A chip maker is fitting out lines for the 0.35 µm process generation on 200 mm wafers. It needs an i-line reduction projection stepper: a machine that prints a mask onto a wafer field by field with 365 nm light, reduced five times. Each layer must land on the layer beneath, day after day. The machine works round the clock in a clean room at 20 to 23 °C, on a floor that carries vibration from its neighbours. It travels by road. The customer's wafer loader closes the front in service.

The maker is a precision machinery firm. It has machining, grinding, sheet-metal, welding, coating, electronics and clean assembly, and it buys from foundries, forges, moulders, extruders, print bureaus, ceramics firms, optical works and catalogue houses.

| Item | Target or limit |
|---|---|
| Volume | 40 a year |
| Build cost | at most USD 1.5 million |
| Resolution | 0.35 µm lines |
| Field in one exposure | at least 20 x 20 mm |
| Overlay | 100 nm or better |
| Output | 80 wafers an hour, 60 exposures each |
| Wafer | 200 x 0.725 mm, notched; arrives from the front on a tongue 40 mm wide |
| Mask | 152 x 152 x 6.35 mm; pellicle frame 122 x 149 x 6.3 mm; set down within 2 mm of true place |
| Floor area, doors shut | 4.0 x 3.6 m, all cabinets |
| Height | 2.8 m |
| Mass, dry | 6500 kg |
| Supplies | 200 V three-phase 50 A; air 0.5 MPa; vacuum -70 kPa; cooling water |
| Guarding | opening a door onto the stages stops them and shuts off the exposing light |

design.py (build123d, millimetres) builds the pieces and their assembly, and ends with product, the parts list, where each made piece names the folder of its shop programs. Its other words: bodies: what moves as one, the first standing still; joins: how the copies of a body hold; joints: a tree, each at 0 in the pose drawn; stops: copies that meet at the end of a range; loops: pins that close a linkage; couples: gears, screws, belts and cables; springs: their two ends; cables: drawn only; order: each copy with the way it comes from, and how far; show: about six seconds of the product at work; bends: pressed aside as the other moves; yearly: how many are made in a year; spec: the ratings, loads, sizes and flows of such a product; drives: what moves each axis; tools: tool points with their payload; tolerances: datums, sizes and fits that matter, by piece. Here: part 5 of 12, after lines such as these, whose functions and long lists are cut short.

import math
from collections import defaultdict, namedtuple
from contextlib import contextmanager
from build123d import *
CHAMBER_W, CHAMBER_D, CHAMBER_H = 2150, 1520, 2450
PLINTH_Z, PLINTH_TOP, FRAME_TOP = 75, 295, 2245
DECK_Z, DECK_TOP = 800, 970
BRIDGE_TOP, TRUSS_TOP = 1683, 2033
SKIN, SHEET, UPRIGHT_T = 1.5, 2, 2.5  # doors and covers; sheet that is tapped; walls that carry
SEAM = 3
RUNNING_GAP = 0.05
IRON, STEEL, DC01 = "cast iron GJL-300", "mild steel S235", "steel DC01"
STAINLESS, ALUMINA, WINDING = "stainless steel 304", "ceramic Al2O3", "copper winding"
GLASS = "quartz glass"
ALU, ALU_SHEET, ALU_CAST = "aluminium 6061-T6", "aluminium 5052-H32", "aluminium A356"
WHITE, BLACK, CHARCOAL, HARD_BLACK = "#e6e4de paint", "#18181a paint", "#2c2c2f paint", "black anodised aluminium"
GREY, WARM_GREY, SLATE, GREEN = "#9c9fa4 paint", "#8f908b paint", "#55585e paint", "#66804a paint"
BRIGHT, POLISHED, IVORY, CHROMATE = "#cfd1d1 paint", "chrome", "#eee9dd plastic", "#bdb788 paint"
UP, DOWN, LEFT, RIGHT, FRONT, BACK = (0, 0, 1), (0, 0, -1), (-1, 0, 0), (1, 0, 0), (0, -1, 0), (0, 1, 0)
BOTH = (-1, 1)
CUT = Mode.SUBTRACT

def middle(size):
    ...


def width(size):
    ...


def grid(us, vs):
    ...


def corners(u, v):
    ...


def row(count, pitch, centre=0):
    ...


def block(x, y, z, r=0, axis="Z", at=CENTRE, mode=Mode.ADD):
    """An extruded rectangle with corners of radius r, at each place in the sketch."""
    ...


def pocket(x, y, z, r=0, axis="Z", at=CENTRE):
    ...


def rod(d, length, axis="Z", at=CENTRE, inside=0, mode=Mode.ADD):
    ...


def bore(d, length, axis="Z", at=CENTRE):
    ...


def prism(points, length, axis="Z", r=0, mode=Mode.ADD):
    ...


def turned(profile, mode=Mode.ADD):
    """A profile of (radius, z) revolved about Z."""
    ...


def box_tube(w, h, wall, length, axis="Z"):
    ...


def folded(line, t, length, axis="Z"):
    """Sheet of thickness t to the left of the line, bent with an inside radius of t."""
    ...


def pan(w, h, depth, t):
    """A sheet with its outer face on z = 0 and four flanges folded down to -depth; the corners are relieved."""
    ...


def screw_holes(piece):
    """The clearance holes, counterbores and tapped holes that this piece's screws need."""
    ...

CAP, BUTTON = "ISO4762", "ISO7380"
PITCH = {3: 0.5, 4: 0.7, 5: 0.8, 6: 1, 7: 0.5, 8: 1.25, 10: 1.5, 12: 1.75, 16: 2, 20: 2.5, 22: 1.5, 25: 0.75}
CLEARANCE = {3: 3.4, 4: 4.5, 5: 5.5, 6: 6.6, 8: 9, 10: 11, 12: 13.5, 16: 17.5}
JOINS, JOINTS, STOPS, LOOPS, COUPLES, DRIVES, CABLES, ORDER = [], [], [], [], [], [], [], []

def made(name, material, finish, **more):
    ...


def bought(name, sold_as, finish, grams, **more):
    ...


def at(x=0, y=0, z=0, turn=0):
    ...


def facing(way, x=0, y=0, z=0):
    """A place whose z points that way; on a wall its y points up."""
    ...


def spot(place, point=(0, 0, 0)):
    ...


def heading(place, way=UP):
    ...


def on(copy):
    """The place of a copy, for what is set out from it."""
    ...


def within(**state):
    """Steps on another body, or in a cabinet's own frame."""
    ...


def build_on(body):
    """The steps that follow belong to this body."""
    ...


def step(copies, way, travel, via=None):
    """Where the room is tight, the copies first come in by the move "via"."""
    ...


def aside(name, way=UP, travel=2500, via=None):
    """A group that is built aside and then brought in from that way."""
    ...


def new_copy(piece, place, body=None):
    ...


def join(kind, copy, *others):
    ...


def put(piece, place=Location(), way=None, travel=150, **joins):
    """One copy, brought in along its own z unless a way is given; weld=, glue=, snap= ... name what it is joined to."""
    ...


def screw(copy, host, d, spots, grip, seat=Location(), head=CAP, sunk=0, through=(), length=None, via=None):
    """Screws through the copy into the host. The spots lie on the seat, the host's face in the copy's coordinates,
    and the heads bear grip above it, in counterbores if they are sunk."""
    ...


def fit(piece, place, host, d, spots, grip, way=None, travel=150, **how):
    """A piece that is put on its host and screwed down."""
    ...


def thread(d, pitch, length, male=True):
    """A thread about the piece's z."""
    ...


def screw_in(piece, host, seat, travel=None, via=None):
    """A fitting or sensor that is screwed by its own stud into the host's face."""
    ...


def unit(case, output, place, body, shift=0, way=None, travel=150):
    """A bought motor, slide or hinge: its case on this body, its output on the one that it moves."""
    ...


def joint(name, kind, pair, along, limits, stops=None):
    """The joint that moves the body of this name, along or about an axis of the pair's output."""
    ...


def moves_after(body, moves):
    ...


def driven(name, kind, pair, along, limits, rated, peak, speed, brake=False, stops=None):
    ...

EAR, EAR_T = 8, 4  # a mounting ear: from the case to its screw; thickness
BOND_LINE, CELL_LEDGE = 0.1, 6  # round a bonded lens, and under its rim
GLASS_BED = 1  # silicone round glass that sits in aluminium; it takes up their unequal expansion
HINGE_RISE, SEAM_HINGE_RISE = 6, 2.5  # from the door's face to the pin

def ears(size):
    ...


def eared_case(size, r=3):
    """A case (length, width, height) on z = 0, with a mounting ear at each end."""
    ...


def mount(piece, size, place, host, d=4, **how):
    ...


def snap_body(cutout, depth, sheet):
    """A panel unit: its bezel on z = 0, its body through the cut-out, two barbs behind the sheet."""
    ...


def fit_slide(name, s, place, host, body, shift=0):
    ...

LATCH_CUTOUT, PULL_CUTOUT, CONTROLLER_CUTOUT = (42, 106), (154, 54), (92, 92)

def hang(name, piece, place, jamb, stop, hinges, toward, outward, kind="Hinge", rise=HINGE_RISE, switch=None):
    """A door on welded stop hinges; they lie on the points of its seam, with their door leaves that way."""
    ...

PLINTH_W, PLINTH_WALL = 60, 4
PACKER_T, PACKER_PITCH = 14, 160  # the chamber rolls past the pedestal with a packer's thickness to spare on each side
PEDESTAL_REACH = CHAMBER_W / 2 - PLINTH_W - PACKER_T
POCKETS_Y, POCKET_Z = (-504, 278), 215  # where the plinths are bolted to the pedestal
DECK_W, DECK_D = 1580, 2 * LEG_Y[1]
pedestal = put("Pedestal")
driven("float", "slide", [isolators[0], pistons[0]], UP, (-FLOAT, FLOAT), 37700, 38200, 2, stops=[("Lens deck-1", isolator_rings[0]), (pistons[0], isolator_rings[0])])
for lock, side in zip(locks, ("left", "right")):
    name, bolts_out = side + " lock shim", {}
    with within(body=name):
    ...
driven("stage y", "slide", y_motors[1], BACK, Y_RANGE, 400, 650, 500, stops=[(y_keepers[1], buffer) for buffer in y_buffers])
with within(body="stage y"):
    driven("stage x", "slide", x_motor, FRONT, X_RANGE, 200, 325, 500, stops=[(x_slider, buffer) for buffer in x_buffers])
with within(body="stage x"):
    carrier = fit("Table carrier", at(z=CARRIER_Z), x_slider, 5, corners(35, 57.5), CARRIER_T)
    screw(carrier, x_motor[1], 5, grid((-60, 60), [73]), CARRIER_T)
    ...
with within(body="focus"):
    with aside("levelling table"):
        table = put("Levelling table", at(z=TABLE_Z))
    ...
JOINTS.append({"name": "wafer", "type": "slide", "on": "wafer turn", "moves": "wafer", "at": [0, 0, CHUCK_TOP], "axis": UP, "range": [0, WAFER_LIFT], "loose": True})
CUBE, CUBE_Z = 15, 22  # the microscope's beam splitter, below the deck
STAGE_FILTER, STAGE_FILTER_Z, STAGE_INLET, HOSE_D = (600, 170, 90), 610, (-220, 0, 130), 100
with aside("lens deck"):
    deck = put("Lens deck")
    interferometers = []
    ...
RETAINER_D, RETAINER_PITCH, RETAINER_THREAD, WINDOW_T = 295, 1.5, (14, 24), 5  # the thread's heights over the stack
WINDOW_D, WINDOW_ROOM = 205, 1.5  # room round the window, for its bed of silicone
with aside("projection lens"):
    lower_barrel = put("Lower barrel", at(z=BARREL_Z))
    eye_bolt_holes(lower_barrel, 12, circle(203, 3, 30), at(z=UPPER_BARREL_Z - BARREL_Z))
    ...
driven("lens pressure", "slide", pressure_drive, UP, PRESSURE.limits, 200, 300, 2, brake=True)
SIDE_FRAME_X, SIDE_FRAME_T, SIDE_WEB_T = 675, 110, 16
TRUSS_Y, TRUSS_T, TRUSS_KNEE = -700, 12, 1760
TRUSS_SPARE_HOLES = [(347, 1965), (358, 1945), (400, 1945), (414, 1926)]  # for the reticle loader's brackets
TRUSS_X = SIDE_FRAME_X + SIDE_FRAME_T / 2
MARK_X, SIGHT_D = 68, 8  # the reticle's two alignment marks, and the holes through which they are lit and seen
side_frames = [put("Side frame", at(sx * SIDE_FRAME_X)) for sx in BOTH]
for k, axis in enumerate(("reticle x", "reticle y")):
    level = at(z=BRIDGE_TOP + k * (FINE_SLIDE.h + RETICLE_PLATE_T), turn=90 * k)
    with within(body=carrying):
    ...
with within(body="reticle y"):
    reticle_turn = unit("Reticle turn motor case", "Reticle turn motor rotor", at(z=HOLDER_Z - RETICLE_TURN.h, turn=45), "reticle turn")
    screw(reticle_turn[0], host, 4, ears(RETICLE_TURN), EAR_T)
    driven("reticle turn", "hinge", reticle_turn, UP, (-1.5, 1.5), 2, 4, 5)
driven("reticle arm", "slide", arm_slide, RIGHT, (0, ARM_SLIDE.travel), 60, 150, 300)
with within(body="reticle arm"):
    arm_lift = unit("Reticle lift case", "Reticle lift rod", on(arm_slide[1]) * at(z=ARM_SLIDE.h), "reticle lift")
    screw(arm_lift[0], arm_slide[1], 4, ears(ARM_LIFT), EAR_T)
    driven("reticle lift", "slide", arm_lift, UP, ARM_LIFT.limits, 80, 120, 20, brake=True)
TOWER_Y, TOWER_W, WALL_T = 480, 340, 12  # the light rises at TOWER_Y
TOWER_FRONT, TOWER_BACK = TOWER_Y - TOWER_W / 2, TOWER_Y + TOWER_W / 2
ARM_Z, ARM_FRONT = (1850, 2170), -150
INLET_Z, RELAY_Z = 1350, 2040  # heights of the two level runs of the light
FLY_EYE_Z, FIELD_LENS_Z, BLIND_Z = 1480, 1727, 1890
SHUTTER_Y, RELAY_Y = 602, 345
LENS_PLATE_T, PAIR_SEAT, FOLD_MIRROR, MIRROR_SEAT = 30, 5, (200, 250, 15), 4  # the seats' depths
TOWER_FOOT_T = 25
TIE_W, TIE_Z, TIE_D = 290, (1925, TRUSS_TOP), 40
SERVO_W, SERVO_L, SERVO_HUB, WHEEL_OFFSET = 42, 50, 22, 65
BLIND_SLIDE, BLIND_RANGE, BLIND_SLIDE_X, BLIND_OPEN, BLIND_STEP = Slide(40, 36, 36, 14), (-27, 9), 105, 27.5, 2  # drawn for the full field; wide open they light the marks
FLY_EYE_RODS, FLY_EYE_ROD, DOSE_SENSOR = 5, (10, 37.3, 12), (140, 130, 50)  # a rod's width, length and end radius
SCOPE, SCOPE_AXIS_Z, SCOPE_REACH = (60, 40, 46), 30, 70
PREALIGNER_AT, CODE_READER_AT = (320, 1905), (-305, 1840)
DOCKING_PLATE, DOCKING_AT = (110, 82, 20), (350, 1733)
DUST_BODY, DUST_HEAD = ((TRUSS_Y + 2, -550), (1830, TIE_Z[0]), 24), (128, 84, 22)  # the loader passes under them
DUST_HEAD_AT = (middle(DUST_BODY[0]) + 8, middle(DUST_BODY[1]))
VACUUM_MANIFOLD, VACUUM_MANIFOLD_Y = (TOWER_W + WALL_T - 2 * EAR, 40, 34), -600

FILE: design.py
@made("Tower back cover", ALU_SHEET, BLACK)
def make_tower_back_cover():
    # The light enters through it
    with BuildPart() as p:
        block(TOWER_W + 2 * WALL_T, (DECK_TOP + 2, ARM_Z[1]), (0, SHEET))
        bore(90, (0, SHEET), at=[(0, INLET_Z)])
        screw_holes("Tower back cover")
    return p.part


@made("Tower front cover", ALU_SHEET, BLACK)
def make_tower_front_cover():
    # Folds under the arm
    with BuildPart() as p:
        folded([(TOWER_FRONT, DECK_TOP + 2), (TOWER_FRONT, ARM_Z[0]), (1 - ARM_FRONT, ARM_Z[0])], SHEET, TOWER_W + 2 * WALL_T, "X")
        screw_holes("Tower front cover")
    return p.part


@made("Arm top cover", ALU_SHEET, BLACK)
def make_arm_top_cover():
    # Its front folds down between the walls
    with BuildPart() as p:
        folded([(ARM_FRONT - 1, ARM_Z[0]), (ARM_FRONT - 1, ARM_Z[1]), (TOWER_BACK, ARM_Z[1])], SHEET, TOWER_W - 1, "X")
        block(TOWER_W + 2 * WALL_T, (ARM_FRONT + 10, TOWER_BACK), (ARM_Z[1], ARM_Z[1] + SHEET))
        screw_holes("Arm top cover")
    return p.part


@made("Truss tie", ALU, GREEN)
def make_truss_tie():
    # Joins the truss plates and carries the illuminator's nose.
    with BuildPart() as p:
        block(TOWER_W, (0, TIE_D), width(TIE_Z))
        block(TIE_W - 1, (-TRUSS_T, 0), width(TIE_Z))
        screw_holes("Truss tie")
    return p.part


@made("Truss plate", ALU, BRIGHT)
def make_truss_plate():
    # The right half of the front truss; turned over, it is the left.
    leg = [(TIE_W / 2, TRUSS_TOP), (TIE_W / 2, TIE_Z[0]), (198, 1887), (198, 1740), (117, 1727), (117, BRIDGE_TOP)]
    with BuildPart() as p:
        prism([(TRUSS_X, BRIDGE_TOP), (TRUSS_X, TRUSS_KNEE), (414, TRUSS_TOP), *leg], TRUSS_T, r=7)
        prism([(265, 1725), (512, 1725), (300, 1905), (265, 1885)], TRUSS_T, r=22, mode=CUT)
        bore(CLEARANCE[6], TRUSS_T, at=TRUSS_SPARE_HOLES)
        screw_holes("Truss plate")
    return p.part


@made("Docking plate", ALU, "#aaa28f paint")
def make_docking_plate():
    # The reticle loader is drawn up against it.
    with BuildPart() as p:
        block(*DOCKING_PLATE[:2], (0, DOCKING_PLATE[2]), r=3)
        screw_holes("Docking plate")
    return p.part


@made("Truss cheek", ALU_SHEET, GREEN)
def make_truss_cheek():
    # Covers the tip of a side frame.
    with BuildPart() as p:
        block(105, TRUSS_KNEE - BRIDGE_TOP, (0, SHEET), r=3)
        screw_holes("Truss cheek")
    return p.part


@bought("Reticle prealigner", "reticle edge sensor with mounting plate, 24 V 4 W", SLATE, 1200)
def make_reticle_prealigner():
    with BuildPart() as p:
        block(110, 220, (0, 25), r=4)
        block(80, (-110, 20), (25, 95), r=4)
        screw_holes("Reticle prealigner")
    return p.part


@bought("Code reader", "bar code reader head with M8 stud, 24 V 2 W", "#a82a48 plastic", 45, threads=thread(8, PITCH[8], (0, -10)))
def make_code_reader():
    # Reads each reticle's case as the loader brings it.
    with BuildPart() as p:
        block(46, 44, (0, TRUSS_T), r=10)
        rod(8, (-10, 0))
        pocket(28, 12, (TRUSS_T - 2, TRUSS_T), r=3)
    return p.part


@bought("Dust sensor", "scattered-light particle sensor with two heads 128 x 84, 24 V 6 W", "#20222e paint", 1400)
def make_dust_sensor():
    # Hangs from the tie, over the fork; each head looks down on one half of the reticle that the loader brings in.
    (y, z, t), (length, w, h) = DUST_BODY, DUST_HEAD
    with BuildPart() as p:
        block(y, z, t, r=4)
        block(length, w, t + h, r=4, at=[DUST_HEAD_AT])
        block(length - 48, w, t + 2 * h, r=4, at=[DUST_HEAD_AT])
        rod(12, t + 2 * h + 10, at=grid([DUST_HEAD_AT[0]], row(3, 24, DUST_HEAD_AT[1])))
        rod(8, t + h + 10, at=[(DUST_HEAD_AT[0] + u, DUST_HEAD_AT[1] + v) for u, v in corners(52, 30)])
        screw_holes("Dust sensor")
    return p.part


@bought("Vacuum manifold", "vacuum manifold with regulator and four pressure switches, 24 V", "stainless steel", 950)
def make_vacuum_manifold():
    # Lies across the illuminator's nose; it feeds reticle holder and gripper.
    with BuildPart() as p:
        eared_case(VACUUM_MANIFOLD)
        block((-110, -15), 36, (0, 62), r=3)
        rod(20, (0, 56), at=grid((-145, 15, 50, 85), [0]))
        screw_holes("Vacuum manifold")
    return p.part


def fit_wheel(name, piece, plate, side, speed):
    """A servo on one face of the plate, and its wheel beyond the other."""
    motor_face = facing(side, WHEEL_OFFSET, 0, WALL_T if side == UP else 0)
    servo = unit("Servo motor case", "Servo motor shaft", on(plate) * motor_face, name, travel=SERVO_HUB + 2)
    screw(plate, servo[0], 4, [(-15.5, -15.5), (15.5, 15.5)], WALL_T - 4, motor_face * facing(DOWN), sunk=4)
    driven(name, "hinge", servo, UP, None, 0.16, 0.48, speed)
    with within(body=name):
        fit(piece, on(servo[1]) * facing(DOWN, z=-SERVO_HUB), servo[1], 4, corners(7, 0), SKIN, head=BUTTON)


reticle_cameras = []
with aside("illuminator"):
    left_wall = put("Illuminator wall", at(-(TOWER_W + WALL_T) / 2))
    tower_foot = put("Tower foot", at(0, TOWER_Y, DECK_TOP), RIGHT)
    shelves = [(tower_foot, 120, TOWER_FOOT_T)]
    with aside("shutter", RIGHT):
        plate = put("Shutter bulkhead", facing(FRONT, 0, SHUTTER_Y, INLET_Z))
        put("Input lens", on(plate) * at(z=WALL_T / 2), glue=plate)
        fit_wheel("shutter", "Shutter wheel", plate, UP, 3600)
        shelves.append((plate, 70, LENS_PLATE_T))
    with aside("homogeniser", RIGHT):
        plate = put("Fly-eye shelf", at(0, TOWER_Y, FLY_EYE_Z))
        put("Fly-eye lens", on(plate) * at(z=SERVO_HUB - 2 - FLY_EYE_ROD[1]), glue=plate)
        fit_wheel("turret", "Aperture turret", plate, DOWN, 180)
        shelves.append((plate, 120, WALL_T))
    for name, place in (("field pair", at(0, TOWER_Y, FIELD_LENS_Z)), ("relay pair", facing(BACK, 0, RELAY_Y, RELAY_Z))):
        with aside(name, RIGHT):
            plate = put("Relay bulkhead", place)
            put("Relay lens", place * at(z=LENS_PLATE_T - PAIR_SEAT), glue=plate)
            put("Relay lens", place * facing(DOWN, z=PAIR_SEAT), glue=plate)
            shelves.append((plate, 90, LENS_PLATE_T))
    with aside("blinds", RIGHT):
        plate = put("Blind shelf", at(0, TOWER_Y, BLIND_Z))
        mount("Dose sensor", DOSE_SENSOR, on(plate) * at(turn=45) * facing(DOWN), plate)
        for k, side in ((0, "right"), (2, "left"), (1, "rear"), (3, "front")):
            place, name = on(plate) * at(z=WALL_T - (k + 1) % 2 * BLIND_STEP, turn=90 * k), side + " blind"
            slide = fit_slide("Blind slide", BLIND_SLIDE, place * at(BLIND_SLIDE_X), plate, name, -middle(BLIND_RANGE))
            driven(name, "slide", slide, RIGHT, BLIND_RANGE, 8, 20, 100)
            with within(body=name):
                fit("Masking blind", place * at(z=BLIND_SLIDE.h), slide[1], 3, grid(row(2, 22, BLIND_SLIDE_X - middle(BLIND_RANGE)), [0]), 1, head=BUTTON)
        shelves.append((plate, 120, WALL_T))
    with aside("condenser lens", RIGHT):
        plate = put("Condenser shelf", at(z=ARM_Z[0]))
        put("Condenser lens", on(plate) * at(z=WALL_T / 2), glue=plate)
        shelves.append((plate, 100, WALL_T))
    for sx in BOTH:
        with aside(f"reticle scope {len(reticle_cameras) + 1}", DOWN, 150):
            scope = put("Reticle scope body", at(sx * (MARK_X + SCOPE_REACH), 0, ARM_Z[0], -90 * sx) * facing(DOWN))
            put("Splitter cube", on(scope) * at(0, SCOPE_REACH, SCOPE_AXIS_Z - CUBE / 2), glue=scope)
            put("Scope lens", on(scope) * facing(FRONT, 0, SCOPE[1] / 2 - 5, SCOPE_AXIS_Z), glue=scope)
            reticle_cameras.append(screw_in("Mark camera", scope, facing(FRONT, 0, -SCOPE[1] / 2, SCOPE_AXIS_Z)))
        screw(scope, plate, 4, corners(22, 0), 10, sunk=SCOPE[2] - 10)
    for k, (y, z, normal) in enumerate(((TOWER_Y, INLET_Z, (0, 1, 1)), (TOWER_Y, RELAY_Z, (0, -1, -1)), (0, RELAY_Z, (0, 1, -1)))):
        with aside(f"fold mirror {k + 1}", RIGHT):
            face = Plane((0, y, z), RIGHT, normal).location
            underside = at(z=-FOLD_MIRROR[2]) if normal[2] > 0 else facing(DOWN)
            plate = put("Mirror seat", face * underside * at(z=MIRROR_SEAT - WALL_T))
            put("Fold mirror", face, heading(on(plate)), glue=plate)
            shelves.append((plate, 90, WALL_T))
    walls = [left_wall, put("Illuminator wall", at((TOWER_W + WALL_T) / 2), RIGHT)]
    tie = put("Truss tie", at(0, TRUSS_Y, middle(TIE_Z)))
    edge_points = [spot(on(plate), (0, side * reach, t / 2)) for plate, reach, t in shelves for side in BOTH]
    edge_points += [spot(on(tie), (0, TIE_D - 12, side * 18)) for side in BOTH]
    for sx, wall in zip(BOTH, walls):
        for k, plate in enumerate([plate for plate, _, _ in shelves] + [tie]):
            screw(wall, plate, 5, [(sx * y, z) for _, y, z in edge_points[2 * k:2 * k + 2]], WALL_T, facing((sx, 0, 0), -sx * WALL_T / 2))
screw(tower_foot, deck, 12, corners(130, 130), TOWER_FOOT_T)
with aside("tower back", BACK):
    back_cover = put("Tower back cover", facing(BACK, y=TOWER_BACK))
    put("Hose collar", on(back_cover) * at(0, INLET_Z, SHEET), weld=back_cover)
front_cover = put("Tower front cover", way=RIGHT, travel=400)
top_cover = put("Arm top cover", travel=400)
for sx, wall, frame in zip(BOTH, walls, side_frames):
    x = sx * (TOWER_W + WALL_T) / 2
    screw(back_cover, wall, 4, grid([-x], row(2, 1040, 1580)), SHEET, head=BUTTON)
    screw(front_cover, wall, 4, grid([x], (1100, 1560)), SHEET, facing(FRONT, y=TOWER_FRONT), BUTTON)
    screw(top_cover, wall, 4, grid([x], (-80, 580)), SHEET, at(z=ARM_Z[1]), BUTTON)
    truss = put("Truss plate", facing((0, -sx, 0), y=TRUSS_Y - TRUSS_T / 2), FRONT)
    truss_seat = on(truss).inverse() * facing(FRONT, y=TRUSS_Y)
    screw(truss, frame, 8, grid(row(2, 70, sx * SIDE_FRAME_X), (1705, 1740)), TRUSS_T, truss_seat)
    screw(truss, tie, 6, grid([sx * 158], row(2, 76, middle(TIE_Z))), TRUSS_T, truss_seat)
    prealigner = put("Reticle prealigner", facing(BACK, sx * PREALIGNER_AT[0], TRUSS_Y, PREALIGNER_AT[1]), UP, 300)
    screw(truss, prealigner, 6, grid(row(2, 50, sx * PREALIGNER_AT[0]), [1990]), TRUSS_T, truss_seat)
    fit("Docking plate", facing(FRONT, sx * DOCKING_AT[0], TRUSS_Y - TRUSS_T, DOCKING_AT[1]), truss, 6, grid((-35, 35), [-25]), DOCKING_PLATE[2] - 6.5, sunk=6.5)
    if sx < 0:
        screw_in("Code reader", prealigner, on(prealigner).inverse() * facing(FRONT, CODE_READER_AT[0], TRUSS_Y, CODE_READER_AT[1]))
    fit("Truss cheek", facing((sx, 0, 0), sx * TRUSS_X, TRUSS_Y + 53, middle((BRIDGE_TOP, TRUSS_KNEE))), frame, 4, corners(25, 0), SHEET, head=BUTTON)
dust_sensor = put("Dust sensor", facing(RIGHT), FRONT, 300)
screw(tie, dust_sensor, 6, grid([0], (8, 22)), 58, at(z=-width(TIE_Z) / 2), sunk=width(TIE_Z) - 58)
vacuum_manifold = put("Vacuum manifold", at(0, VACUUM_MANIFOLD_Y, TRUSS_TOP))
for wall, ear in zip(walls, ears(VACUUM_MANIFOLD)):
    screw(vacuum_manifold, wall, 4, [ear], EAR_T)


# ---------------------------------------------------------------- chamber

TUBE, TUBE_WALL = 50, 2
SIDE_X, END_Y = CHAMBER_W / 2, CHAMBER_D / 2
CLEAR_W, CLEAR_D = CHAMBER_W - 2 * TUBE, CHAMBER_D - 2 * TUBE
LINTEL_Z, SILL_Z, CROSSBAR_Z = FRAME_TOP - TUBE, 958, 1176
DOOR_T = 25
DOOR_W, DOOR_Z = CLEAR_D / 2 - 1.5 * SEAM - 1, (SILL_Z + 2, LINTEL_Z - SEAM)
LATCH_INSET, LATCH_Z = 85, 1612
LATCH_AT = (DOOR_W / 2 - LATCH_INSET, LATCH_Z - middle(DOOR_Z))
PANEL_Y, PANEL_Z = (SEAM - CLEAR_D / 2, 425), (PLINTH_TOP + 2, SILL_Z - 2)
PULLS = grid((-370, 370), [222])
PANEL_LOCK, PANEL_PINS = (0, 245), (-450, 450)
PANEL_PIN, PANEL_PIN_FOOT, PANEL_PIN_LEAD = (6, 6), (14, 2), 1  # across and high; the chamfer
FILLER_Y, FILLER_SEAM_Z = (PANEL_Y[1] + SEAM, CLEAR_D / 2), 710
JACK_POCKET, FORK_NOTCH = (286, 130, 36), (212, 120, 7)  # length, height, corner radius
JACK_POCKETS = grid(POCKETS_Y, [POCKET_Z - middle((PLINTH_Z, PLINTH_TOP))])
FORK_NOTCHES = grid([y - 36 for y in POCKETS_Y], [(PLINTH_Z - PLINTH_TOP) / 2])
ROOF_T, STAGE_AIR_AT, COLLAR_L, COLLAR_BORE = 4, (-900, 655), 62, 90  # the stage's air hose starts here
ROOF_TOP = FRAME_TOP + ROOF_T
DUCT_W, PLENUM_W, DUCT_H = 275, 1076, CHAMBER_H - ROOF_TOP
DUCT_X, PORT_D, PORT_DROP = SIDE_X - DUCT_W / 2, 150, 98
LINKS_Y, LINK_D = (-600, 600), 180
LINK_L = SIDE_X - DUCT_W + 3 - PLENUM_W / 2
SIDE_FILTER, FRONT_FILTER = (1200, 570, 70), (760, 340, 70)
SIDE_FILTER_X, FRONT_FILTER_Y = 715, -520
FILTER_PLENUM, FILTER_RIM, FILTER_LUG_T = 20, 15, 12
RAIL_X, FILTER_RAIL_L, RAIL_STEP, RAIL_LIP = 410, 1220, 50, 35  # the filter rails: their webs, and the step that lies under a filter's rim
RAIL_DROP = SIDE_FILTER[2] + 1  # the filter seats on its gasket alone
TIE_Y, FASCIA_L, FASCIA_DROP = -585, 1640, 30
IONISER, IONISER_AT = (284, 44, 30), (240, -370)
SPIGOT_AT, SPIGOT_D, SPIGOT_DROP = (-880, -655), 100, 92
LAMP_OPENING = (215, (810, 1570))  # half width and heights
RETURN_D, RETURN_Z = 250, 285
GASKET_W, GASKET_T = 20, 6
SEAL_W, SEAL_T, SEAL_SQUEEZE = 10, 6, 2
INTERLOCK_D, INTERLOCK_H, INTERLOCK_EYE, INTERLOCK_Y = 14, 40, 32, 60  # the reed contacts lie so high over its foot; from the doors' seam
MAGNET_L, INTERLOCK_GAP = 26, 2.5
INTERLOCK_REACH = MAGNET_L + INTERLOCK_GAP + INTERLOCK_D / 2  # from the inside of the door to the switch's axis
MULLION_W, MULLION_T, MULLION_DEPTH = 40, 5, DOOR_T - SEAL_SQUEEZE + SEAL_T  # its depth behind the doors' faces
SWING_LATCH = "snap-in quarter-turn latch 46 x 110 with key-locked lever and cam"
LATCH_PIVOT, LATCH_CASE_D, LATCH_TURN = 34, 18, 90
CAM_DEPTH, CAM_L, CAM_T, CAM_SQUARE = MULLION_DEPTH + MULLION_T, 52, 3, 7
INTERLOCK_X = SIDE_X - SKIN - INTERLOCK_REACH
FRONT_SWITCH_AT = (940, INTERLOCK_REACH + SEAL_SQUEEZE - GASKET_T - END_Y)  # for a magnet on the loader's back
STOP_CUTOUT, CHAMBER_STOP_AT = (24, 24), (SIDE_X - 90, 1380)  # at each rear corner, within 3 m on foot of the stage opening


@made("Plinth", STEEL, WHITE)
def make_plinth():
    # Hollow section with two jacking pockets and two fork notches.
    with BuildPart() as p:
        plinth(-1)
        screw_holes("Plinth")
    return p.part


@made("Right plinth", STEEL, WHITE)
def make_right_plinth():
    # The mirror image of the left one.
    with BuildPart() as p:
        plinth(1)
        screw_holes("Right plinth")
    return p.part


def plinth(outward):
    box_tube(PLINTH_W, PLINTH_TOP - PLINTH_Z, PLINTH_WALL, CHAMBER_D - 2 * SHEET, "Y")
    pocket((0, outward * PLINTH_W), *JACK_POCKET, "X", JACK_POCKETS)
    pocket(PLINTH_W, *FORK_NOTCH, "X", FORK_NOTCHES)


@made("Plinth cap", STEEL, WHITE)
def make_plinth_cap():
    # Closes the end of a plinth.
    with BuildPart() as p:
        block(PLINTH_W, PLINTH_TOP - PLINTH_Z, (0, SHEET), r=6)
    return p.part


@made("Pocket liner", DC01, "#c4c1ba paint")
def make_pocket_liner():
    # A strip rolled to the pocket's outline; it stands a little proud.
    (w, h, r), deep = JACK_POCKET, PLINTH_W - PLINTH_WALL + 3
    with BuildPart() as p:
        block(w - 0.4, h - 0.4, (0, deep), r=r - 0.2)
        pocket(w - 6.4, h - 6.4, (0, deep), r=r - 3.2)
        pocket(0.5, (-h, 0), (0, deep))  # the seam
    return p.part


@made("Corner post", STAINLESS, POLISHED)
def make_corner_post():
    # Upright of the frame.
    with BuildPart() as p:
        box_tube(TUBE, TUBE, TUBE_WALL, (0, FRAME_TOP - PLINTH_TOP))
        screw_holes("Corner post")  # for the panels behind and the loader module in front
    return p.part


@made("Side rail", STAINLESS, POLISHED)
def make_side_rail():
    # Over the doors.
    with BuildPart() as p:
        box_tube(TUBE, TUBE, TUBE_WALL, CLEAR_D, "Y")
        screw_holes("Side rail")
    return p.part


@made("End rail", STAINLESS, POLISHED)
def make_end_rail():
    # Over the open side, and over the rear wall.
    with BuildPart() as p:
        box_tube(TUBE, TUBE, TUBE_WALL, CLEAR_W, "X")
        screw_holes("End rail")  # in its back, and below for the front switch
    return p.part


@made("Door sill", STAINLESS, POLISHED)
def make_door_sill():
    # Doors and lower panels shut against it
    with BuildPart() as p:
        box_tube(TUBE - DOOR_T, TUBE, TUBE_WALL, CLEAR_D, "Y")
    return p.part


@made("Door mullion", STAINLESS, "stainless steel")
def make_door_mullion():
    # Stands behind the seam of two doors; the cams of their latches turn behind its arms
    pivot_z = LATCH_Z + LATCH_PIVOT
    with BuildPart() as p:
        block(MULLION_W, (SILL_Z + TUBE / 2, LINTEL_Z), (-MULLION_T, 0))
        block(2 * LATCH_INSET + 36, (pivot_z - CAM_L - 10, pivot_z - CAM_L / 2), (-MULLION_T, 0), r=5)
    return p.part


@made("Crossbar", STAINLESS, POLISHED)
def make_crossbar():
    # Ties the front posts at mid height.
    with BuildPart() as p:
        box_tube(20, 30, TUBE_WALL, CLEAR_W, "X")
    return p.part


@made("Panel catch", STAINLESS, "stainless steel")
def make_panel_catch():
    # Hangs from the sill and takes the panel's locking screw
    drop = SILL_Z - TUBE / 2 - middle(PANEL_Z) - PANEL_LOCK[1]
    with BuildPart() as p:
        prism([(-12, 0), (12, 0), (12, -28), (drop, -28), (drop, -44), (-12, -44)], 20, "X")
        screw_holes("Panel catch")
    return p.part


@made("Roof sheet", DC01, WHITE)
def make_roof_sheet():
    # Floor of the ducts, with an opening over each filter.
    with BuildPart() as p:
        block(CHAMBER_W - 6, CHAMBER_D - 6, (0, ROOF_T))
        pocket(160, 1100, (0, ROOF_T), r=10, at=corners(900, 0))
        pocket(700, 280, (0, ROOF_T), r=10, at=[(0, FRONT_FILTER_Y)])
        bore(COLLAR_BORE, (0, ROOF_T), at=[STAGE_AIR_AT, SPIGOT_AT])
        screw_holes("Roof sheet")
    return p.part


@made("Left roof duct", DC01, WHITE)
def make_left_roof_duct():
    # Feeds the left filter.
    with BuildPart() as p:
        pan(DUCT_W - 6, CHAMBER_D - 6, DUCT_H, SHEET)
        bore(PORT_D, (0, DUCT_W), "X", grid(LINKS_Y, [-PORT_DROP]))
    return p.part


@made("Right roof duct", DC01, WHITE)
def make_right_roof_duct():
    # Feeds the right filter, and the loader module through its front port.
    with BuildPart() as p:
        pan(DUCT_W - 6, CHAMBER_D - 6, DUCT_H, SHEET)
        bore(PORT_D, (-DUCT_W, 0), "X", grid(LINKS_Y, [-PORT_DROP]))
        bore(PORT_D, (-END_Y, 0), "Y", [(0, -PORT_DROP)])
    return p.part


@made("Roof plenum", DC01, WHITE)
def make_roof_plenum():
    # Takes the conditioned air at the back and shares it out.
    with BuildPart() as p:
        pan(PLENUM_W, CHAMBER_D - 6, DUCT_H, SHEET)
        bore(PORT_D, PLENUM_W, "X", grid(LINKS_Y, [-PORT_DROP]))
        bore(PORT_D, (0, END_Y), "Y", [(0, -PORT_DROP)])
        screw_holes("Roof plenum")
    return p.part


@made("Duct link", STEEL, WHITE)
def make_duct_link():
    # Round duct from the plenum to a side duct.
    with BuildPart() as p:
        rod(LINK_D, (0, LINK_L), inside=LINK_D - 4)
    return p.part


@bought("Duct band", "band clamp 180 mm", "stainless steel", 90, material=STAINLESS)
def make_duct_band():
    # Round each front link.
    with BuildPart() as p:
        rod(LINK_D + 2, (0, 14), inside=LINK_D)
        block((LINK_D / 2, LINK_D / 2 + 10), 24, (0, 14))
    return p.part


@made("Corner gusset", STAINLESS, POLISHED)
def make_corner_gusset():
    # Stiffens each top corner of the open front.
    with BuildPart() as p:
        prism([(0, 0), (55, 0), (55, -12), (12, -55), (0, -55)], 4)
    return p.part


@made("Port collar", STEEL, WHITE)
def make_port_collar():
    # Spigot for the loader module's air duct.
    with BuildPart() as p:
        rod(PORT_D + 9, (0, 42), inside=PORT_D + 5)
    return p.part


@made("Hose collar", ALU, BLACK)
def make_hose_collar():
    # Spigot for the stage's air hose and for the lamp's exhaust; one more shields the light between lamp house and tower
    with BuildPart() as p:
        rod(HOSE_D, (0, COLLAR_L), inside=COLLAR_BORE)
    return p.part


def filter_lugs(size):
    return corners(round(size[0] / 3, -1), size[1] / 2 + EAR)


def filter_box(size):
    """Four lugs draw the gasket on its rim, z = 0, against the roof; the air spreads over the whole pack in the room inside that rim."""
    length, w, h = size
    block(length, w, (0, h), r=3)
    block(40, 2 * EAR, (0, FILTER_LUG_T), at=filter_lugs(size))
    pocket(length - 2 * FILTER_RIM, w - 2 * FILTER_RIM, (0, FILTER_PLENUM))


@bought("Side filter", "ULPA filter 1200 x 570 x 70 with inlet plenum and gasket", "#b9bcc2 paint", 7000, material=ALU)
def make_side_filter():
    # Hangs under the roof.
    with BuildPart() as p:
        filter_box(SIDE_FILTER)
        pocket(565, 530, (66, 70), at=corners(295, 0))
        screw_holes("Side filter")
    return p.part


@bought("Front filter", "ULPA filter 760 x 340 x 70 with inlet plenum and gasket", "#b9bcc2 paint", 3000, material=ALU)
def make_front_filter():
    # Washes the reticle's path.
    with BuildPart() as p:
        filter_box(FRONT_FILTER)
        pocket(345, 300, (66, 70), at=corners(185, 0))
        screw_holes("Front filter")
    return p.part


@made("Filter rail", DC01, BLACK)
def make_filter_rail():
    # Steps down beside a side filter and under its rim, and hems in its air.
    with BuildPart() as p:
        folded([(RAIL_STEP, -RAIL_DROP - RAIL_LIP), (RAIL_STEP, -RAIL_DROP), (0, -RAIL_DROP), (0, 0), (-28, 0)], SHEET, FILTER_RAIL_L, "Y")
        screw_holes("Filter rail")
    return p.part


@made("Ceiling tie", DC01, BLACK)
def make_ceiling_tie():
    # A channel between the lips of the two rails.
    high = RAIL_LIP - SHEET
    with BuildPart() as p:
        folded([(-25, 0), (-25, -high), (25, -high), (25, 0)], SHEET, 2 * (RAIL_X + RAIL_STEP - 3 * SHEET), "X")
    return p.part


@made("Ceiling fascia", STAINLESS, "stainless steel")
def make_ceiling_fascia():
    # Steps down from the front rail, and hides the lugs of the filters.
    with BuildPart() as p:
        folded([(-20, -FASCIA_DROP), (-4, -FASCIA_DROP), (-4, 0), (-30, 0)], SHEET, FASCIA_L, "X")
    return p.part


@made("Ioniser bracket", STAINLESS, "stainless steel")
def make_ioniser_bracket():
    # Two of them reach in from a rail and carry an ioniser.
    reach = RAIL_X + 22 - IONISER_AT[0]
    with BuildPart() as p:
        folded([(reach, 0), (-IONISER[1] / 2 - 2 * SHEET, 0), (-IONISER[1] / 2 - 2 * SHEET, -IONISER[2])], SHEET, 40, "Y")
        screw_holes("Ioniser bracket")
    return p.part


@bought("Ioniser", "static eliminator bar 284 long, 24 V 3 W", "#d8d4d8 plastic", 260)
def make_ioniser():
    # Takes the charge off the air that falls on the reticle's path.
    with BuildPart() as p:
        eared_case(IONISER)
        bore(12, (IONISER[2] - 5, IONISER[2]), at=grid(row(5, 50), [0]))
        screw_holes("Ioniser")
    return p.part


@bought("Ceiling spigot", "duct spigot 100 with cap, zinc plated", "#b9c0cc paint", 320, material=DC01)
def make_ceiling_spigot():
    # Takes the hose to the filter of the wafer loader; the cap shuts it while the loader is off.
    r, end = SPIGOT_D / 2, SPIGOT_DROP
    with BuildPart() as p:
        turned([(r - 1, 0), (r + 4, 0), (r + 4, 1), (r, 1), (r, end - 24), (r + 2, end - 24), (r + 2, end + 1), (r + 1, end + 2), (0, end + 2), (0, end), (r - 1, end)])
    return p.part


@made("Left hand door", DC01, WHITE)
def make_left_hand_door():
    # Hinged at its left edge.
    with BuildPart() as p:
        pan(DOOR_W, width(DOOR_Z), DOOR_T, SKIN)
        pocket(*LATCH_CUTOUT, 10, at=[LATCH_AT])
    return p.part


@made("Right hand door", DC01, WHITE)
def make_right_hand_door():
    # Hinged at its right edge.
    with BuildPart() as p:
        add(make_left_hand_door())
        mirror(about=Plane.YZ, mode=Mode.REPLACE)
    return p.part


@bought("Latch case", SWING_LATCH, "#3c3e40 plastic", 70, material="PA6")
def make_latch_case():
    # A finger recess under the lever; two posts behind it end the quarter turn.
    posts = (-LATCH_CASE_D - 3, -LATCH_CASE_D)
    with BuildPart() as p:
        snap_body(LATCH_CUTOUT[::-1], LATCH_CASE_D, SKIN)
        pocket((-47, LATCH_PIVOT - 14), 32, (-12, 2), r=3)
        block((-16, -10), (3, 7), posts, at=[(LATCH_PIVOT, 0)])
        block((3, 7), (-16, -10), posts, at=[(LATCH_PIVOT, 0)])
        bore(10 + 2 * RUNNING_GAP, (-LATCH_CASE_D, 2), at=[(LATCH_PIVOT, 0)])
    return p.part


@bought("Latch lever", SWING_LATCH, POLISHED, 90, material="zinc")
def make_latch_lever():
    # Hangs down when the door is latched, and turns only with its key; its spindle ends in a square.
    collar = (-LATCH_CASE_D - 3, -LATCH_CASE_D - RUNNING_GAP)
    with BuildPart() as p:
        block((-66, 11), 20, (2 + RUNNING_GAP, 6), r=6)
        rod(10, (-CAM_DEPTH, 6))
        pocket(8, 2, (3, 6))
        rod(16, collar)
        block((-16, 0), 6, collar)
        block(CAM_SQUARE, CAM_SQUARE, (-CAM_DEPTH - CAM_T, -CAM_DEPTH))
        screw_holes("Latch lever")
    return p.part


@bought("Latch cam", SWING_LATCH, "zinc steel", 28, material=STEEL, threads=thread(4, PITCH[4], (0, -8)))
def make_latch_cam():
    # Sits on the square under its captive screw; its bevelled edges draw the door into the seal
    with BuildPart() as p:
        prism([(-9, 0), (-9, -0.5), (-4, -CAM_T), (4, -CAM_T), (9, -0.5), (9, 0)], (-CAM_L, 9), "X")
        pocket(CAM_SQUARE, CAM_SQUARE, (-CAM_T, 0))
        rod(13, (0, 2.5))
        rod(4, (-8, 0))
    return p.part


@made("Lower panel", DC01, WHITE)
def make_lower_panel():
    # Stands on two pins and is locked by one screw.
    with BuildPart() as p:
        pan(width(PANEL_Y), width(PANEL_Z), DOOR_T, SKIN)
        pocket(*PULL_CUTOUT, 10, at=PULLS)
        bore(PANEL_PIN[0] + 0.5, (-width(PANEL_Z), 0), "Y", grid(PANEL_PINS, [-15]))
        screw_holes("Lower panel")
    return p.part


@made("Panel pin", STEEL, WHITE)
def make_panel_pin():
    # Welded on the plinth
    (foot_d, foot_t), (d, high) = PANEL_PIN_FOOT, PANEL_PIN
    with BuildPart() as p:
        turned([(0, 0), (foot_d / 2, 0), (foot_d / 2, foot_t), (d / 2, foot_t), (d / 2, high - PANEL_PIN_LEAD), (d / 2 - PANEL_PIN_LEAD, high), (0, high)])
    return p.part


@bought("Panel pull", "snap-in recessed pull 158 x 58", "#b4b5b6 plastic", 60, material="ABS")
def make_panel_pull():
    # Two on each lower panel.
    with BuildPart() as p:
        snap_body(PULL_CUTOUT, 20, SKIN)
        pocket(146, 46, (-18, 2), r=4)
    return p.part


@made("Upper filler panel", DC01, WHITE)
def make_upper_filler_panel():
    # Behind the left lower panel.
    with BuildPart() as p:
        pan(width(FILLER_Y), PANEL_Z[1] - FILLER_SEAM_Z - 1, DOOR_T, SKIN)
        screw_holes("Upper filler panel")
    return p.part


@made("Lower filler panel", DC01, WHITE)
def make_lower_filler_panel():
    # Under the upper one.
    with BuildPart() as p:
        pan(width(FILLER_Y), FILLER_SEAM_Z - PANEL_Z[0] - 1, DOOR_T, SKIN)
        screw_holes("Lower filler panel")
    return p.part


@made("Service panel", DC01, WHITE)
def make_service_panel():
    # Cables and hoses enter through its windows.
    with BuildPart() as p:
        pan(width(FILLER_Y), width(PANEL_Z), DOOR_T, SKIN)
        pocket(250, (200, 312), 10, r=5)
        pocket(250, (-190, 105), 10, r=5)
        pocket(170, (-290, -245), 10, r=5)
        screw_holes("Service panel")
    return p.part


@bought("Loader gasket", "self-adhesive foam strip 20 x 6, 6 m", "white plastic", 90, material="foam")
def make_loader_gasket():
    # Laid along both posts and the rail; it seals on the loader module.
    with BuildPart() as p:
        block(CLEAR_W + 2 * GASKET_W, (PLINTH_TOP, LINTEL_Z + GASKET_W), (0, GASKET_T))
        pocket(CLEAR_W, (PLINTH_TOP, LINTEL_Z), (0, GASKET_T))
    return p.part


@bought("Door seal", "self-adhesive foam strip 10 x 6, 6.5 m", "white plastic", 50, material="foam")
def make_door_seal():
    # Laid along the sides and top of the opening and along the mullion; the edges of two doors press into it
    with BuildPart() as p:
        block(CLEAR_D, (SILL_Z + TUBE / 2, LINTEL_Z), (-SEAL_T, 0))
        pocket(CLEAR_D / 2 - 2 * SEAL_W, (SILL_Z, LINTEL_Z - SEAL_W), (-SEAL_T, 0), at=corners(CLEAR_D / 4, 0))
    return p.part


@bought("Door interlock", "two-channel coded magnetic interlock switch 14 x 40 with M4 stud, 24 V, on within 5 mm, off beyond 12", "black plastic", 25, threads=thread(4, PITCH[4], (0, -6)))
def make_door_interlock():
    # On the chamber it stops the stages and shuts the shutter; on lamp house and switchgear it cuts the power
    with BuildPart() as p:
        rod(4, (-6, 0))
        rod(INTERLOCK_D, (0, INTERLOCK_H))
    return p.part


@bought("Interlock magnet", "coded actuator magnet 14 x 26 in a weld-on steel holder", "zinc steel", 20, material=STEEL)
def make_interlock_magnet():
    # Inside each guarded door and cover; it faces its own switch across the gap
    with BuildPart() as p:
        rod(INTERLOCK_D + 6, (0, SHEET))
        rod(INTERLOCK_D, (0, MAGNET_L))
    return p.part


def fit_magnet(door, switch, outward):
    """On the inside of the shut door, in line with the switch's contacts."""
    foot = Vector(spot(on(switch), (0, 0, INTERLOCK_EYE))) + Vector(outward) * INTERLOCK_REACH
    put("Interlock magnet", facing(tuple(-v for v in outward), *foot), travel=30, weld=door)

@made("Rear panel", DC01, WHITE)
def make_rear_panel():
    # Half of the rear wall, cut out for lamp house and return air
    with BuildPart() as p:
        block((1, SIDE_X), (PLINTH_Z, FRAME_TOP), SHEET)
        pocket(2 * LAMP_OPENING[0], LAMP_OPENING[1], SHEET, r=10)
        bore(RETURN_D, SHEET, at=[(0, RETURN_Z)])
        pocket(*STOP_CUTOUT, SHEET, at=[CHAMBER_STOP_AT])
        screw_holes("Rear panel")
    return p.part


def fit_cam_latch(body, door, u, v, turn=0):
    """The latch snaps in from outside and takes its cam from inside, so far turned from straight down."""
    name = body + " latch"
    with within(body=body):
        case, lever = pair = unit("Latch case", "Latch lever", on(door) * at(u, v, turn=90), name, LATCH_PIVOT)
        join("snap", case, door)
        joint(name, "hinge", pair, UP, (0, LATCH_TURN), [pair, pair])
    with within(body=name):
        screw_in("Latch cam", lever, at(turn=turn) * facing(DOWN, z=-CAM_DEPTH - CAM_T))
    JOINTS[-1]["holds_by"] = "hand"
    moves_after(body, {name: LATCH_TURN})


SIDES = (("left", -1, LEFT), ("right", 1, RIGHT))
build_on("frame")
# The chamber is open behind: it is rolled over the body from the front on skates, and off again for work on the lens.
with aside("chamber", FRONT, 2000):
    plinths, posts, side_rails, sills, catches, mullions, doors = {}, {}, {}, {}, {}, {}, []
    for side, sx, outward in SIDES:
        x = sx * (SIDE_X - TUBE / 2)
        with aside(side + " wall", outward):
            plinths[sx] = put("Plinth" if sx < 0 else "Right plinth", at(sx * (SIDE_X - PLINTH_W / 2), 0, middle((PLINTH_Z, PLINTH_TOP))))
            for sy, way in zip(BOTH, (FRONT, BACK)):
                put("Plinth cap", on(plinths[sx]) * facing(way, y=sy * (END_Y - SHEET)), weld=plinths[sx])
                posts[sx, sy] = put("Corner post", at(x, sy * (END_Y - TUBE / 2), PLINTH_TOP, 90 - 90 * sy), weld=plinths[sx])
            for y in POCKETS_Y:
                put("Pocket liner", facing(outward, sx * (SIDE_X - PLINTH_W + PLINTH_WALL), y, POCKET_Z), weld=plinths[sx])
            for y in PANEL_PINS:
                put("Panel pin", at(sx * (SIDE_X - 15), middle(PANEL_Y) + y, PLINTH_TOP), weld=plinths[sx])
            uprights = [posts[sx, sy] for sy in BOTH]
            sills[sx] = put("Door sill", at(x - sx * DOOR_T / 2, 0, SILL_Z), outward, weld=uprights)
            catches[sx] = put("Panel catch", facing(outward, sx * (SIDE_X - SKIN), middle(PANEL_Y), middle(PANEL_Z) + PANEL_LOCK[1]), weld=sills[sx])
            side_rails[sx] = put("Side rail", at(x, 0, LINTEL_Z + TUBE / 2, 90 - 90 * sx), weld=uprights)
            mullions[sx] = put("Door mullion", facing(outward, sx * (SIDE_X - MULLION_DEPTH)), weld=[sills[sx], side_rails[sx]])
        if sx < 0:
            front_rail = put("End rail", at(0, TUBE / 2 - END_Y, LINTEL_Z + TUBE / 2))
            crossbar = put("Crossbar", at(0, 13 - END_Y, CROSSBAR_Z), FRONT)
            rear_rail = put("End rail", at(0, END_Y - TUBE / 2, LINTEL_Z + TUBE / 2))
    for rail, sy in ((front_rail, -1), (crossbar, -1), (rear_rail, 1)):
        join("weld", rail, posts[-1, sy], posts[1, sy])
    for sx in BOTH:
        put("Corner gusset", facing((0, sx, 0), sx * CLEAR_W / 2, TUBE / 2 - END_Y, LINTEL_Z), FRONT, weld=[front_rail, posts[sx, -1]])
    roof = put("Roof sheet", at(z=FRAME_TOP), weld=[front_rail, rear_rail, *side_rails.values()])
    put("Hose collar", facing(DOWN, *STAGE_AIR_AT, FRAME_TOP), glue=roof)
    put("Ceiling spigot", facing(DOWN, *SPIGOT_AT, FRAME_TOP), glue=roof)
    put("Ceiling fascia", at(0, TUBE - END_Y, LINTEL_Z), DOWN, weld=front_rail)
    plenum = put("Roof plenum", at(z=CHAMBER_H), weld=roof)
    for side, sx, outward in SIDES:
        links = [put("Duct link", facing(outward, sx * PLENUM_W / 2, y, CHAMBER_H - PORT_DROP), weld=plenum) for y in LINKS_Y]
        put("Duct band", on(links[0]) * at(z=LINK_L - 95), travel=100, clamp=links[0])
        roof_duct = put(side.capitalize() + " roof duct", at(sx * DUCT_X, 0, CHAMBER_H), outward, weld=[roof, *links])
    put("Port collar", facing(FRONT, DUCT_X, 3 - END_Y, CHAMBER_H - PORT_DROP), weld=roof_duct)
    lower_panels = []
    for side, sx, outward in SIDES:
        fillers = [("Upper filler panel", (FILLER_SEAM_Z + 1, PANEL_Z[1])), ("Lower filler panel", (PANEL_Z[0], FILLER_SEAM_Z - 1))]
        for name, heights in fillers if sx < 0 else [("Service panel", PANEL_Z)]:
            flange = facing((-sx, 0, 0), sx * width(FILLER_Y) / 2, 0, -15)
            fit(name, facing(outward, sx * SIDE_X, middle(FILLER_Y), middle(heights)), posts[sx, 1], 4, corners(width(heights) / 2 - 90, 0), SKIN, seat=flange, head=BUTTON, via=(-sx * 100, 0, 0))
        switches = {sy: screw_in("Door interlock", side_rails[sx], on(side_rails[sx]).inverse() * facing(DOWN, sx * INTERLOCK_X, sy * INTERLOCK_Y, LINTEL_Z), via=(-sx * 200, 0, 0)) for sy in BOTH}
        lower_panels.append(new_copy("Lower panel", facing(outward, sx * SIDE_X, middle(PANEL_Y), middle(PANEL_Z))))
        step(lower_panels[-1:], UP, 6, (sx * 100, 0, 0))
        screw(lower_panels[-1], catches[sx], 6, [PANEL_LOCK], SKIN, at(z=-SKIN))
        put("Door seal", facing(outward, sx * (SIDE_X - DOOR_T + SEAL_SQUEEZE)), glue=[posts[sx, -1], posts[sx, 1], side_rails[sx], mullions[sx]])
        for end, sy in (("front", -1), ("rear", 1)):
            hinges = [(sx * SIDE_X, sy * (CLEAR_D - SEAM) / 2, middle(DOOR_Z))]
            place = facing(outward, sx * SIDE_X, sy * (CLEAR_D / 2 - SEAM - DOOR_W / 2), middle(DOOR_Z))
            name = f"{side} {end} door"
            piece = "Left hand door" if sx != sy else "Right hand door"
            doors.append((name, hang(name, piece, place, posts[sx, sy], sills[sx], hinges, (0, -sy, 0), outward, "Seam hinge", SEAM_HINGE_RISE, switches[sy]), -sx * sy))
    for name, door, hand in doors:
        fit_cam_latch(name, door, hand * LATCH_AT[0], LATCH_AT[1])
    for sx, panel in zip(BOTH, lower_panels):
        for u, v in PULLS:
            put("Panel pull", on(panel) * at(u, v), snap=panel)
        fit("Side filter", facing(DOWN, sx * SIDE_FILTER_X, 0, FRAME_TOP) * at(turn=90), roof, 5, filter_lugs(SIDE_FILTER), FILTER_LUG_T)
    put("Loader gasket", facing(FRONT, y=-END_Y), glue=[posts[-1, -1], posts[1, -1], front_rail])
    front_switch = screw_in("Door interlock", front_rail, on(front_rail).inverse() * facing(DOWN, *FRONT_SWITCH_AT, LINTEL_Z))
    fit("Front filter", facing(DOWN, 0, FRONT_FILTER_Y, FRAME_TOP), roof, 5, filter_lugs(FRONT_FILTER), FILTER_LUG_T)
    step_z = FRAME_TOP - RAIL_DROP - SHEET
    with aside("ceiling grid", DOWN, 300):
        ceiling_tie = put("Ceiling tie", at(0, TIE_Y, step_z))
        filter_rails = [put("Filter rail", at(sx * RAIL_X, 0, FRAME_TOP, 90 - 90 * sx), weld=ceiling_tie) for sx in BOTH]
    ionisers = []
    for sx, rail in zip(BOTH, filter_rails):
        screw(rail, roof, 4, grid([-16], row(3, 520)), SHEET, facing(DOWN), BUTTON)
        x, y = sx * IONISER_AT[0], IONISER_AT[1]
        brackets = [fit("Ioniser bracket", at(x, y + u, step_z, 90 - 90 * sx), rail, 4, [(RAIL_X + 12 - IONISER_AT[0], 0)], SHEET, DOWN, seat=facing(DOWN), head=BUTTON) for u, _ in ears(IONISER)]
        ionisers.append(put("Ioniser", at(x, y, step_z - SHEET, 90) * facing(DOWN)))
        for bracket, ear in zip(brackets, ears(IONISER)):
            screw(ionisers[-1], bracket, 4, [ear], EAR_T, head=BUTTON)
for side, sx, outward in SIDES:
    for y in POCKETS_Y:
        packer = put("Packer", facing(outward, sx * PEDESTAL_REACH, y, POCKET_Z - 25) * at(turn=90), UP)
        screw(plinths[sx], pedestal, 12, corners(0, PACKER_PITCH / 2), PACKER_T + PLINTH_WALL, on(plinths[sx]).inverse() * on(packer), through=[packer])


# ---------------------------------------------------------------- lamp house, rear wall and air ducts

HOUSE_W, HOUSE_Z = 400, (820, 1560)  # behind the rear wall
HEAT_BREAK_T, HOUSE_BOLTS = 10, grid((-228, 228), (865, 940))
HOUSE_Y = DECK_D / 2 + HEAT_BREAK_T + WALL_T
LAMP_Y, ARC_Z, REFLECTOR_Z = HOUSE_Y + HOUSE_W / 2, 1050, 1150
LAMP_HOLDER, LAMP_FILTER, LAMP_BLOWER, HEAT_SINK = (110, 110, 72), (280, 130, 200), (220, 220, 150), (240, 240, 50)
LAMP_FILTER_X, BLOWER_INLET = -130, (0, 150, 75)
LAMP_LEAD_AT = (175, 100)
MIRROR_CHEEK_T, MIRROR_CHEEK_FOOT, MIRROR_CHEEK_SCREWS = 10, (30, 130), (65, 115)
AIR_UNIT_Y = 1560  # its back
DUCT_L, DUCT_SPIGOT = AIR_UNIT_Y - END_Y - SHEET, 25


@made("Heat break", "phenolic laminate", "#6b4a2f plastic")
def make_heat_break():
    # A frame of phenolic laminate between lamp house and deck; with its bolts it passes 1 W for each degree
    with BuildPart() as p:
        block(HOUSE_W + 100, (HOUSE_Z[0], DECK_TOP), (0, HEAT_BREAK_T), r=8)
        pocket(HOUSE_W + 20, (HOUSE_Z[0] + 15, DECK_TOP - 15), (0, HEAT_BREAK_T), r=10)
        screw_holes("Heat break")
    return p.part


@made("Lamp house plate", ALU, BLACK)
def make_lamp_house_plate():
    # Bolts to the back of the deck
    with BuildPart() as p:
        block(HOUSE_W, HOUSE_Z, (0, WALL_T))
        block(HOUSE_W + 100, (HOUSE_Z[0], DECK_TOP), (0, WALL_T), r=8)
        fillet([p.edges().filter_by(Axis.Z).sort_by_distance((sx * HOUSE_W / 2, DECK_TOP, 0))[0] for sx in BOTH], 8)
        bore(80, (0, WALL_T), at=[(0, INLET_Z)])
        bore(WINDOW_D + 2 * WINDOW_ROOM, (0, WINDOW_T), at=[(0, INLET_Z)])
        screw_holes("Lamp house plate")
    return p.part


@made("Lamp house floor", ALU, BLACK)
def make_lamp_house_floor():
    # Filtered air enters beside the lamp's base
    with BuildPart() as p:
        house_shelf()
        pocket(100, 240, (0, WALL_T), r=10, at=[(LAMP_FILTER_X, 0)])
        pocket(LAMP_HOLDER[0] + 1, LAMP_HOLDER[1] + 1, (0, WALL_T), r=10)
        bore(24, (0, WALL_T), at=[LAMP_LEAD_AT])
        screw_holes("Lamp house floor")
    return p.part


@made("Reflector shelf", ALU, BLACK)
def make_reflector_shelf():
    # The reflector hangs in it
    with BuildPart() as p:
        house_shelf()
        bore(308, (0, WALL_T))
        bore(50, (0, WALL_T), at=corners(155, 155))
        screw_holes("Reflector shelf")
    return p.part


@made("Lamp house roof", ALU, BLACK)
def make_lamp_house_roof():
    # Carries the heat sink and the collar of the exhaust hose
    with BuildPart() as p:
        house_shelf()
        bore(HOSE_D + 2 * BOND_LINE, (0, WALL_T))
        screw_holes("Lamp house roof")
    return p.part


def house_shelf():
    block(HOUSE_W - 1, HOUSE_W, (0, WALL_T), r=3)


@bought("Mercury lamp", "short-arc mercury lamp 2.5 kW, i-line, prealigned on a flanged base with igniter", "clear", 2350, material=GLASS)
def make_mercury_lamp():
    # Its base sets the arc on the focus; for a change it drops out of the floor, after two screws
    (length, w, h), arc = LAMP_HOLDER, ARC_Z - HOUSE_Z[0]
    with BuildPart() as p:
        block(length, w, (0, h), r=10)
        block(length + 4 * EAR, w + 2 * EAR, (-EAR_T, 0), r=3)
        rod(26, (0, arc + 165))
        with Locations((0, 0, arc)):
            Sphere(31)
        screw_holes("Mercury lamp")
    return p.part


@bought("Elliptical reflector", "electroformed elliptical reflector 300 mm, foci 50 and 640", POLISHED, 2200)
def make_elliptical_reflector():
    # Images the arc on the shutter
    a, b, top = 345, 179, REFLECTOR_Z - ARC_Z
    curve = [(b * math.sqrt(1 - ((z - 295) / a) ** 2), z) for z in (-40, -30, -15, 5, 30, 60, top + EAR_T)]
    with BuildPart() as p:
        with BuildSketch(Plane.XZ):
            with BuildLine():
                Spline(*curve)
                Polyline(curve[-1], (curve[-1][0] + 3, curve[-1][1]))
                Spline(*[(r + 3, z) for r, z in curve])
                Line(curve[0], (curve[0][0] + 3, curve[0][1]))
            make_face()
        revolve(axis=Axis.Z)
        rod(350, (top, top + EAR_T), inside=2 * curve[-1][0] + 1)
        screw_holes("Elliptical reflector")
    return p.part


@made("Mirror cheek", ALU, BLACK)
def make_mirror_cheek():
    # The cold mirror lies in the slots of two, with room to grow; a dab of silicone behind its middle keeps it there
    (low, high), (_, length, t), reach, rim = MIRROR_CHEEK_FOOT, FOLD_MIRROR, HOUSE_W / 2, 16

    def by_mirror(u, v):
        return spot(at(0, reach, turn=-45), (u, v, 0))[:2]

    front, back = sum(by_mirror(0, -rim)), sum(by_mirror(0, t + rim))
    u, v = length / 2 + GLASS_BED, (-BOND_LINE, t + 1.5 * GLASS_BED)
    with BuildPart() as p:
        prism([(low, 0), (high, 0), (high, back - high), by_mirror(-u - rim, t + rim), by_mirror(-u - rim, -rim), (low, front - low)], MIRROR_CHEEK_T, "X")
        prism([by_mirror(-u, v[0]), by_mirror(u, v[0]), by_mirror(u, v[1]), by_mirror(-u, v[1])], MIRROR_CHEEK_T, "X", mode=CUT)
        screw_holes("Mirror cheek")
    return p.part


@bought("Heat sink", "black finned heat sink 240 x 240 x 50 with thermal cut-out 120 C", BLACK, 3200, material=ALU)
def make_heat_sink():
    # The exhaust leaves between its fins
    with BuildPart() as p:
        eared_case(HEAT_SINK)
        pocket(12, HEAT_SINK[1], (0, 42), at=grid(row(14, 16), [0]))
        screw_holes("Heat sink")
    return p.part


@bought("Lamp filter", "carbon and HEPA inlet filter 280 x 130 x 200", "aluminium", 2500)
def make_lamp_filter():
    # Keeps vapours off the optics
    with BuildPart() as p:
        eared_case(LAMP_FILTER)
        for z in (0, LAMP_FILTER[2] - 4):
            pocket(250, 100, (z, z + 4))
        screw_holes("Lamp filter")
    return p.part
